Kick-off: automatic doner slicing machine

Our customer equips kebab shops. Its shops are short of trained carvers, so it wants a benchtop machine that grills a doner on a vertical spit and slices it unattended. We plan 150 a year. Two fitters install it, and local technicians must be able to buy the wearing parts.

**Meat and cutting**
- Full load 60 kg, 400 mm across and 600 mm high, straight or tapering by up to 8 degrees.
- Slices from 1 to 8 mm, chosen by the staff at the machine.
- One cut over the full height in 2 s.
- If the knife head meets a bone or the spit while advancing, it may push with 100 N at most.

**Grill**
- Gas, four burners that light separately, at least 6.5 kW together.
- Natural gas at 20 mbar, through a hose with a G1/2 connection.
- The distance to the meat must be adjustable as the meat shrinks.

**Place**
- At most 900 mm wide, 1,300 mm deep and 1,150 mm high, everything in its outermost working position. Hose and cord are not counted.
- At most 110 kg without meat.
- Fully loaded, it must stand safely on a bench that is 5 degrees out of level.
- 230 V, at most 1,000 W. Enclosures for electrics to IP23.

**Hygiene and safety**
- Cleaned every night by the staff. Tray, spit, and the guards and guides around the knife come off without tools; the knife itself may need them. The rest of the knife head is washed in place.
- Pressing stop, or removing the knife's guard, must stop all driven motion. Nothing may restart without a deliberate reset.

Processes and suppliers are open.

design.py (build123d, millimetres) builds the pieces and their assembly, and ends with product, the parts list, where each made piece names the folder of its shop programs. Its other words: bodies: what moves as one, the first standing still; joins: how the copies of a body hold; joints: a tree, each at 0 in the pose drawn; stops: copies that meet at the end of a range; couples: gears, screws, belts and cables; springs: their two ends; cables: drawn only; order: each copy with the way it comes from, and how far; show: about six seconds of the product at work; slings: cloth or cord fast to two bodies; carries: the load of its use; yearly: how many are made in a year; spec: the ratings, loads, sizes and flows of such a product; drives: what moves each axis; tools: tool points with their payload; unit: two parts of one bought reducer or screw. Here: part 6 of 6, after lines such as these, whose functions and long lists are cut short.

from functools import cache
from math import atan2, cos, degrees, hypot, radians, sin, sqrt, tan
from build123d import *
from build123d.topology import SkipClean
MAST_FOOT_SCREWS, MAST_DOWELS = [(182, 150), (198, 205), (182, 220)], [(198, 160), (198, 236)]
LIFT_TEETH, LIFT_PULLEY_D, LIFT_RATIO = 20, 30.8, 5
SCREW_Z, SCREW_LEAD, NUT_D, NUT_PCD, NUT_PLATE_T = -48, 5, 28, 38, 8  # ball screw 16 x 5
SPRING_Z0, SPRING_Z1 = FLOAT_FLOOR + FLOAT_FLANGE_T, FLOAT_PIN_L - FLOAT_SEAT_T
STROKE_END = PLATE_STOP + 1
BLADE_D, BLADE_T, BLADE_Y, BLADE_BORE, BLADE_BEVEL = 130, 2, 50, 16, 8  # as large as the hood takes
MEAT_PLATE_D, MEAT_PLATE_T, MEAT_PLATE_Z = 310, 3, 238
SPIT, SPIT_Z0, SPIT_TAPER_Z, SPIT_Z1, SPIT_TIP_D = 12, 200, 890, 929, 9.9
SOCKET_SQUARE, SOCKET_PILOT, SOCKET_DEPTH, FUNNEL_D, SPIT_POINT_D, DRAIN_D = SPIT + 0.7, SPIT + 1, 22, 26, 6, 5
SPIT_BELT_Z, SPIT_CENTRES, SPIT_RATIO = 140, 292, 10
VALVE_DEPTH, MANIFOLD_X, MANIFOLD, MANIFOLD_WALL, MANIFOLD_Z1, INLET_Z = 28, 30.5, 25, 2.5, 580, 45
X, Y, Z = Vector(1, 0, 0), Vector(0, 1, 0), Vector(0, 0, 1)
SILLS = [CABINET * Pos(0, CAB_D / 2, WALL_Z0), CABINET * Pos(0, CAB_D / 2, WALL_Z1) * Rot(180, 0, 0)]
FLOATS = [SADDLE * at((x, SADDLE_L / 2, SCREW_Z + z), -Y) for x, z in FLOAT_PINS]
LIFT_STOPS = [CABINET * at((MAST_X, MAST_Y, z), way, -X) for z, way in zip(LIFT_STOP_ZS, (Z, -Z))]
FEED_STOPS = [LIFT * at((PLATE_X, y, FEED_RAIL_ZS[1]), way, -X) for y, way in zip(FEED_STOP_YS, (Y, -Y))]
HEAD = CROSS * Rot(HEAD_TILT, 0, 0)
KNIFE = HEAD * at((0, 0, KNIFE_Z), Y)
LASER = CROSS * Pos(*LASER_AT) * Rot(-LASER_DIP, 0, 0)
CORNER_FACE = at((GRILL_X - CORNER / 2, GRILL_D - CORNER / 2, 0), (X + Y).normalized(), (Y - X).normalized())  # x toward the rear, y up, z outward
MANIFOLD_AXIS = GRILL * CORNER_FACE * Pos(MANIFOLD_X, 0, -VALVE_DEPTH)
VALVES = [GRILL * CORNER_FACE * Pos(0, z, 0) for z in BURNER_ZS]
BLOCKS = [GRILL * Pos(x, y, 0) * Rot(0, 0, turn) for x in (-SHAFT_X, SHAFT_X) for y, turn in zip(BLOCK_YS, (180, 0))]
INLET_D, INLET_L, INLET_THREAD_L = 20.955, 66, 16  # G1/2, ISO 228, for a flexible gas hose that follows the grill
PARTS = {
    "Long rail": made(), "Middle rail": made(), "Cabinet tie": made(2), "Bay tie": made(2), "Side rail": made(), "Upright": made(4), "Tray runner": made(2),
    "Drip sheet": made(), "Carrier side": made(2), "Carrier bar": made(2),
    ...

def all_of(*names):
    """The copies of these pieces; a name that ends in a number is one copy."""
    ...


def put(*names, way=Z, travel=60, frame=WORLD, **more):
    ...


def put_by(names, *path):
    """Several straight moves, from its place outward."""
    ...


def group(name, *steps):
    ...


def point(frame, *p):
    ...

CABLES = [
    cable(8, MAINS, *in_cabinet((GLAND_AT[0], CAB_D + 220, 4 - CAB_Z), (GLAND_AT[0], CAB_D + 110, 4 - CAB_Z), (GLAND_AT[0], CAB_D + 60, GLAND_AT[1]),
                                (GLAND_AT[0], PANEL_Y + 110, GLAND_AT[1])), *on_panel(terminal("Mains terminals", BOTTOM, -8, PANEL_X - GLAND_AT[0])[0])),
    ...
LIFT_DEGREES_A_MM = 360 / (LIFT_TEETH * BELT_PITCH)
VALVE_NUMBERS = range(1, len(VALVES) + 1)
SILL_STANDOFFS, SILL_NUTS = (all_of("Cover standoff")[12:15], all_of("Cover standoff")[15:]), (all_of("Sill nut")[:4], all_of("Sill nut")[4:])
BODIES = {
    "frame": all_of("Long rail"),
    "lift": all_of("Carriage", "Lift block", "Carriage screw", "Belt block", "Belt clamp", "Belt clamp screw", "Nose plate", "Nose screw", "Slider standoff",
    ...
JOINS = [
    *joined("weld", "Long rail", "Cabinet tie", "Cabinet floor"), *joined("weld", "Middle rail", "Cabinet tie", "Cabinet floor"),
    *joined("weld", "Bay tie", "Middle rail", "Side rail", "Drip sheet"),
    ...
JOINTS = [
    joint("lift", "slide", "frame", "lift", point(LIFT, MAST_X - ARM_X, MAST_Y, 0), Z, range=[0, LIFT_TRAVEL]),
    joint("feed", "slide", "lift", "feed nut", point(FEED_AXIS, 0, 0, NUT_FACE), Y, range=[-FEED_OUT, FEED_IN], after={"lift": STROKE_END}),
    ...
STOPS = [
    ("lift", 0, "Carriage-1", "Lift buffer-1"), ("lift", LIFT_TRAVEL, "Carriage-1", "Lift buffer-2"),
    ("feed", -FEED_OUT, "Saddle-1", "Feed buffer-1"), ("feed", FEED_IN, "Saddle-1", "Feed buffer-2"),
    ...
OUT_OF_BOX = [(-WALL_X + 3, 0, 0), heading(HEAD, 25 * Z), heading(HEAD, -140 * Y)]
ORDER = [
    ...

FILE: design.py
    # mast, carriage and feed
    group("mast", put("Mast foot"), put("Gearbox plate"), put("Gearbox plate screw", way=-Z),
          put("Lift gearbox", "Lift sun gear", "Lift gear output", way=Y), put("Lift gearbox screw", way=-Y, travel=120),
          put("Lift motor", "Lift rotor", way=Y), put("Lift motor screw", way=Y, travel=170), put("Lift sun screw", way=-X), put("Lift pulley", way=-Y, travel=120),
          put("Lift pulley screw", way=-X),
          put("Mast", way=-Y), put("Mast screw", way=-Z), put("Lift rail", "Lift block", way=-X), put(*all_of("Lift rail screw")[3:], way=-X),
          put(*all_of("Lift rail screw")[:3], way=-X, aside={block: [0, 0, 300] for block in all_of("Lift block")}),
          put("Lift sensor", way=X), put("Lift sensor nut", way=X),
          put("Idler plate", way=Y), put("Idler plate washer", way=Y), put("Idler plate screw", way=Y), put("Idler", "Idler hub", way=Y), put("Idler washer", way=Y),
          put("Idler screw", way=Y),
          {"put": ["Lift belt-1"], "in_place": "threaded"},
          put("Carriage", way=-X), put("Carriage screw", way=-X), put("Belt block", "Belt clamp", way=Y, travel=260), put("Belt clamp screw", way=-X),
          *[group(f"stop {k}", put(f"Stop block-{k}"), put(name, frame=spot, travel=20))
            for k, (name, spot) in enumerate(zip(all_of("Lift buffer", "Feed buffer"), LIFT_STOPS + FEED_STOPS), 1)],
          put("@stop 1", way=-X), put("@stop 2", way=-X), put("Lift stop screw", way=-X, travel=70),
          put("Chain end", way=X), put("Carriage comb", way=X), put("Carriage comb screw", way=X), put("Cable clip"), put("Clip screw"),
          put("Feed sensor", way=X), put("Feed sensor nut", way=X),
          put("Feed rail", "Feed block", way=-X), put(*all_of("Feed rail screw")[2:6], way=-X, aside={block: [0, 150, 0] for block in all_of("Feed block")}),
          put(*all_of("Feed rail screw")[:2], *all_of("Feed rail screw")[6:], way=-X),
          group("feed screw", put("Saddle"), put("Float bush", way=-Y, travel=70), put("Nut plate", way=Y), put("Float spring", way=-Y, travel=70),
                put("Stop sleeve", way=-Y), put("Float pin", way=-Y, travel=70), put("Ball screw", "Ball nut", way=Y, travel=160), put("Ball nut screw", way=Y),
                put("Float switch", way=-X), put("Float switch nut", way=-X), put("Saddle clip", way=-X), put("Saddle clip screw", way=-X),
                put("Free support", "Free race", way=-Y),
                put("Fixed support", "Fixed race", way=Y, travel=80), put("Feed coupling", way=Y)),
          put("@feed screw", way=-X), put("Saddle screw", "Support screw", way=-X), put("@stop 3", way=-X), put("@stop 4", way=-X), put("Feed stop screw", way=-X),
          put("Feed motor plate", way=Y), put("Feed plate screw", way=Y), put("Feed motor", "Feed rotor", way=Y),
          put("Feed motor screw", way=Y, travel=110), put("Feed set screw", way=-X),
          group("nose", put("Nose plate"), put("Slider standoff", way=Y)), put("@nose", way=-Y), put("Nose screw", way=-Y)),
    put_by("@mast", (0, 26, 0), (-260, 0, 0)),
    *[put_by([name], (0, 0, 460), (180 - x, 0, 0), (0, 260 - y, 0), (-240, 0, 0))
      for name, (x, y) in zip(all_of("Foot dowel", "Foot screw"), MAST_DOWELS + MAST_FOOT_SCREWS)],
    put("Mast shim", way=-X, travel=180),
    put("Lid screw", "Tension screw"),
    # the chain is fed down its trough behind the carriage, curled up and snapped into its end bracket
    {"put": ["Cable chain-1"], "in_place": "threaded"}, put("Wall comb", way=-X, travel=260), put("Wall comb screw", way=-X, travel=30),
    *[group(f"buffer post {k}", put(f"Buffer post-{k}"), put(f"Plate buffer-{k}", travel=20)) for k in (1, 2)],
    put("@buffer post 1", way=-X, travel=100), put("@buffer post 2", way=-X, travel=100), put("Buffer post screw", way=-Z, travel=20),
    *[group(f"sill {k + 1}", put(f"Sill-{k + 1}"), put(*SILL_NUTS[k], frame=spot, travel=15), put(*SILL_STANDOFFS[k], way=X, travel=15)) for k, spot in enumerate(SILLS)],
    put("@sill 1", way=-X), put("@sill 2", way=-X), put(*all_of("Sill screw")[:4], way=-Z, travel=20), put(*all_of("Sill screw")[4:], travel=20),
    put("Backing plate", way=-Y),
    group("lower bellows", put("Lower bellows"), put("Bellows strip-1", way=Y)), group("upper bellows", put("Upper bellows"), put("Bellows strip-2", way=Y)),
    put("@lower bellows", way=-Y), put("@upper bellows", way=-Y), put("Strip screw-1", "Strip screw-2", way=-Z), put("Strip screw-3", "Strip screw-4"),
    put("Slider", way=-Y), put("Bellows guide", way=-Y), put("Guide screw", way=-Y),
    # arm and knife head
    group("arm", put("Cross tube"), put("Elbow", way=-X), put("Arm tube", way=Y), put("Arm spigot", way=Y), put("Gauge flange", way=X),
          group("face", put("Face plate"), put("Hood nut-1", way=X, travel=10), put("Hood nut-2", way=-X, travel=10)),
          put("@face", way=Y, frame=HEAD),
          group("box", put("Head box"), put("Pan nut-1", way=X, travel=10), put("Pan nut-2", way=-X, travel=10), put("Laser bracket", way=-X),
                put("Deflector stud", way=X), put("End frame", way=-Y), put("Head pan", way=-Z, frame=HEAD)),
          put("@box", frame=HEAD, travel=120),
          put("Box grommet", way=-X), put("Hood switch", way=X), put_by("Hood switch nut", *OUT_OF_BOX),
          group("spindle", put("Spindle housing"), put("Nose ring", frame=KNIFE), put("Knife bearing outer-1", "Knife bearing inner-1", frame=KNIFE),
                put("Inner spacer", "Outer spacer", frame=KNIFE),
                put("Knife bearing outer-2", "Knife bearing inner-2", frame=KNIFE), put("Circlip", frame=KNIFE), put("Knife seal", frame=KNIFE),
                put("Spindle", frame=KNIFE, travel=80),
                put("Drive pin", frame=KNIFE), put("Knife coupling", way=-Z, frame=KNIFE), put("Knife motor", "Knife rotor", way=-Z, frame=KNIFE),
                put("Knife set screw", way=Y, frame=KNIFE)),
          put("@spindle", way=-Z, frame=KNIFE, travel=220), put("Screw seal", frame=KNIFE), put("Knife motor screw", frame=KNIFE, travel=80),
          put("Laser sensor", way=-Z, frame=LASER), put("Laser screw", way=-X), put("Pan washer-1", way=-X), put("Pan screw-1", way=-X), put("Pan washer-2", way=X),
          put("Pan screw-2", way=X), put("End gasket", way=-Y), put("End cover", way=-Y), put("End screw", way=-Y)),
    put("@arm", way=-Y, travel=200), *[put_by(name, (0, 45, 0), (-120, 0, 0)) for name in ("Arm key", "Arm nut", "Arm plug")],
    put_by(["Slider screw-1", "Slider screw-2"], (0, -40, 0), (-200, 0, 0)), put("Slider screw-3", "Slider screw-4", way=-Y),
    put("Blade", frame=KNIFE, travel=20), put("Blade screw", frame=KNIFE, travel=20),
    group("deflector", put("Deflector cheek"), put("Deflector", way=-X)), put("@deflector", way=X, travel=160), put("Deflector nut", way=X),
    group("hood", put("Hood"), put("Blade guard", way=Y, frame=HEAD), put("Hood rib", way=-Z, frame=HEAD, travel=140), put("Magnet stud", way=-X, travel=15),
          put("Hood magnet", way=-X, travel=15), put("Magnet nut", way=-X, travel=15)),
    put("@hood", frame=HEAD, travel=160), put("Hood knob-1", way=-X), put("Hood knob-2", way=X),
    group("gauge", put("Gauge plate"), put("Gauge bar", way=-X)), put("@gauge", way=X, travel=240), put("Gauge knob", way=X),
    # service cover with the screen
    group("cover", put("Service cover"), put("Filter nut", way=X), put("Earth stud-2", way=X), put("Trunking", way=X),
          group("pod", put("Pod"), put("Screen nut", way=Y, travel=10)),
          put("@pod", way=-X), put("Pod back", way=-X, travel=140),
          put("Pod cap-1", way=-Z), put("Pod cap-2"),
          put("Screen", way=-Y), put("Screen screw", way=-Y), put("Stop button", "Reset button", way=-Y),
          put_by("Stop nut-1", (0, 37, 0), (100, 0, 0)), put_by("Stop nut-2", (0, 37, 0), (100, 0, 0)),
          put("Air filter", way=-X), put("Filter screw", way=-X), put("Earth lug-2", way=X), put("Earth nut-2", way=X), put("Cover gasket", way=X)),
    put("@cover", way=-X), put("Cover screw", way=-X),
    # grill
    group("grill", put("Grill floor"),
          group("burner panel", put("Burner panel"), put("Burner stud", way=Y), put("Ledge standoff", way=Y), put("Mesh guard", way=-Y), put("Mesh lip", way=-Y)),
          put("@burner panel"),
          group("left side", put("Grill left side"), put("Left side nut-1", "Left side nut-2", way=Y, travel=15),
                put("Left side nut-3", "Left side nut-4", way=-Y, travel=15)),
          put("@left side", travel=720),
          group("right side", put("Grill right side"), put("Right side nut-1", "Right side nut-2", way=Y, travel=15),
                put(*all_of("Right side nut")[2:], way=-Z, frame=CORNER_FACE, travel=15)),
          put("@right side", travel=720), put("Grill top"), put("Handle", way=X), put_by("Handle screw", (-30, 0, 0), (0, 200, 0)),
          *[group(f"block {k}", put(f"Bush block-{k}"), *[put(f"{name}-{k}", way=-Y, frame=spot) for name in ("Ball bushing", "Keeper washer", "Keeper screw")])
            for k, spot in enumerate(BLOCKS, 1)],
          *[put(f"@block {k}", way=-Z) for k, _ in enumerate(BLOCKS, 1)],
          put("Slide clamp", way=-Z), put("Block screw", "Clamp screw", travel=20),
          *[group(f"burner {k}", put(f"Burner-{k}", f"Burner plaque-{k}"), put(f"Thermocouple-{k}", way=-Y, travel=30), put(f"Probe nut-{k}", way=Y, travel=20))
            for k in VALVE_NUMBERS],
          *[put(f"@burner {k}", way=Y, travel=190) for k in VALVE_NUMBERS], put("Burner nut", way=Y, travel=25),
          group("gas", put("Manifold"), put("Manifold foot", way=-Z), put("Manifold cap"), put("Gas inlet", way=X, frame=CORNER_FACE),
                *[group(f"valve {k}", put(f"Gas valve-{k}", f"Valve plug-{k}"), put(f"Valve ring-{k}", way=X, frame=CORNER_FACE)) for k in VALVE_NUMBERS],
                *[put(f"@valve {k}", way=-X, frame=CORNER_FACE) for k in VALVE_NUMBERS], put("Valve strap", way=X, frame=CORNER_FACE),
                put("Valve screw", way=X, frame=CORNER_FACE), group("valve panel", put("Valve panel"), put("Valve panel nut", way=-Y, travel=5)),
                put("@valve panel", frame=CORNER_FACE), put("Valve nut", frame=CORNER_FACE), put("Gas knob", frame=CORNER_FACE)),
          put("@gas", frame=CORNER_FACE, travel=100), put("Valve panel screw", frame=CORNER_FACE), put("Manifold screw", way=-Z),
          put("Rear strap", way=Y), put("Strap screw", way=Y),
          put("Ledge", way=-Y), put("Ledge screw", way=-Y), put("Wing bracket", way=-Y), put("Bracket screw", way=-Y),
          group("left wing", put("Left wing"), put("Wing lug-1", "Wing lug-2", way=X)), put("@left wing", way=-Y),
          group("right wing", put("Right wing"), put("Wing lug-3", "Wing lug-4", way=-X)), put("@right wing", way=-Y),
          put("Wave washer", way=-Y, travel=200), put("Pivot spacer", way=-Y, travel=200), put("Pivot screw-1", "Pivot screw-3", way=-Z),
          put("Pivot screw-2", "Pivot screw-4"),
          *[put_by(f"{name}-{k + 1}", (0, 0, -20 * end), (-60 * side, 0, 0), (0, -200, 0)) for name in ("Pivot washer", "Pivot nut")
            for k, (side, end) in enumerate((side, end) for side in (-1, 1) for end in (-1, 1))],
          put("Grill shaft", way=-Y, travel=360), put("Stop collar-1", "Stop collar-3", way=-Y), put("Stop collar-2", "Stop collar-4", way=Y),
          put("Brake plunger", "Collar screw", way=-Z)),
    put_by("@grill", (0, 0, 40), (420, 0, 0)), put("Shaft screw-1", "Shaft screw-2", way=-Y, travel=20), put("Shaft screw-3", "Shaft screw-4", way=Y),
    put("Lock sleeve", way=X, travel=80), put("Grill knob", way=X, travel=120),
    # tray and spit
    group("tray", put("Tray"), put("Tray left side", way=-X), put("Tray right side", way=X), put("Front insert", "Rear insert", travel=160),
          put("Slotted cover", travel=160)),
    put("@tray", way=-Y, travel=720),
    group("spit", put("Spit"), put("Spit collar", way=-Z), put("Plate pin")),
    {**put_by("@spit", (0, 0, SOCKET_DEPTH + 2), (0, -80, 0)), "turn": {"at": [0, -3, SPIT_Z0 + 7], "axis": [1, 0, 0], "angle": 2}},
    put_by("Meat plate", (0, 0, 4), (0, -58, 0), (0, 0, 160), (0, -400, 0)),
    group("holder", put("Holder sleeve"), put("Holder liner", way=-Z)), put("@holder"),
]

product = {
    "name": "Automatic doner slicing robot, gas, four burners, 60 kg",
    "yearly": 150,
    "pieces": {name: entry if "bought" in entry else {"folder": name.lower().replace(" ", "_"), **entry} for name, (_, entry) in PARTS.items()},
    "bodies": BODIES,
    "joins": JOINS,
    "joints": JOINTS,
    "stops": [{"joint": name, "at": end, "between": pair} for name, end, *pair in STOPS],
    "couples": [
        {"follows": "lift pulley", "drive": "lift", "ratio": LIFT_DEGREES_A_MM, "between": ["Lift pulley-1", "Belt clamp-1"], "belt": "Lift belt-1"},
        {"follows": "idler", "drive": "lift pulley", "between": ["Idler-1", "Lift pulley-1"], "belt": "Lift belt-1"},
        {"follows": "lift rotor", "drive": "lift pulley", "ratio": LIFT_RATIO, "between": ["Lift sun gear-1", "Lift gear output-1"], "unit": True},
        {"follows": "feed screw", "drive": "feed", "ratio": -360 / SCREW_LEAD, "between": ["Ball screw-1", "Ball nut-1"], "unit": True},
        {"follows": "spit pinion", "drive": "spit", "between": ["Spit pinion-1", "Hub pulley-1"], "belt": "Spit belt-1"},
        {"follows": "spit rotor", "drive": "spit pinion", "ratio": SPIT_RATIO, "between": ["Spit sun gear-1", "Spit gear output-1"], "unit": True},
    ],
    "slings": [["Lower bellows-1", "frame", "lift"], ["Upper bellows-1", "frame", "lift"]],
    "springs": [{"copy": name, "from": ["arm", point(spot, 0, 0, SPRING_Z0)], "to": ["feed nut", point(spot, 0, 0, SPRING_Z1)]}
                for name, spot in zip(all_of("Float spring"), FLOATS)],
    "drives": [
        # 1.27 N m x 5 x 0.9 on a pulley of 15.9 mm radius; the drive holds the peak to what the belt's ten teeth in mesh bear
        {"joint": "lift", "by": ["Lift motor-1", "Lift rotor-1"], "rated": 355, "peak": 550, "speed": 600, "brake": True},
        # 0.4 N m at 1200 rpm x 0.9 on a lead of 5 mm
        {"joint": "feed", "by": ["Feed motor-1", "Feed rotor-1"], "rated": 450, "peak": 900, "speed": 100},
        # 120 W at 2000 rpm, direct
        {"joint": "knife", "by": ["Knife motor-1", "Knife rotor-1"], "rated": 0.57, "peak": 1.1, "speed": 12000},
        # 10:1 gearbox and 2:1 belt at 3 rpm; the motor could give 36 N m, and its drive holds it to what the belt bears
        {"joint": "spit", "by": ["Spit motor-1", "Spit rotor-1"], "rated": 10, "peak": 14, "speed": 18},
    ],
    "tools": [{"on": "Blade-1", "at": point(KNIFE, 0, 0, BLADE_Y + BLADE_T), "payload_kg": 5},
              {"on": "Meat plate-1", "at": [0, 0, MEAT_PLATE_Z + MEAT_PLATE_T], "payload_kg": 60}],
    "carries": [{"on": ["Meat plate-1"], "newtons": 590}],
    "cables": CABLES,
    "order": ORDER,
    "show": [
        {"move": {"lift": 560, "grill": 60, "spit": 20, **{f"tap {k}": 90 for k in VALVE_NUMBERS}}, "seconds": 1.3},
        {"move": {"feed": 68, "knife": 720}, "seconds": 0.7},
        {"move": {"lift": STROKE_END, "feed": 118, "knife": 2160}, "seconds": 1.2, "steady": True},
        {"move": {"lift": 560, "feed": 30, "spit": 50, "knife": 3240}, "seconds": 1},
        {"move": {"feed": 68, "knife": 3600}, "seconds": 0.4},
        {"move": {"lift": STROKE_END, "feed": 118, "knife": 5040}, "seconds": 1.2, "steady": True},
        {"move": {"feed": 20, "spit": 90, "knife": 5400}, "seconds": 1},
    ],
    "spec": {
        "grams": 84000,
        "size": [780, None, 990],
        "volts": 230, "watts": 1000, "ip": 23,
        # A burner's box is this hot only round its plaque; the air that it draws keeps its mixing tube cool
        "hot": {**dict.fromkeys(all_of("Burner plaque"), 850), **dict.fromkeys(all_of("Burner", "Burner panel"), 300)},
        "mates": [["Gas inlet-1", "G1/2"]],
        "flows": [{"of": "gas", "bar": 0.02, "in": point(MANIFOLD_AXIS, MANIFOLD / 2 + INLET_L - 3, INLET_Z, 0), "out": point(VALVES[0], 0, 0, -54.5),
                   "open": {"tap 1": 90}, "shut": {"tap 1": 0}, "bore": 1}],
    },
}
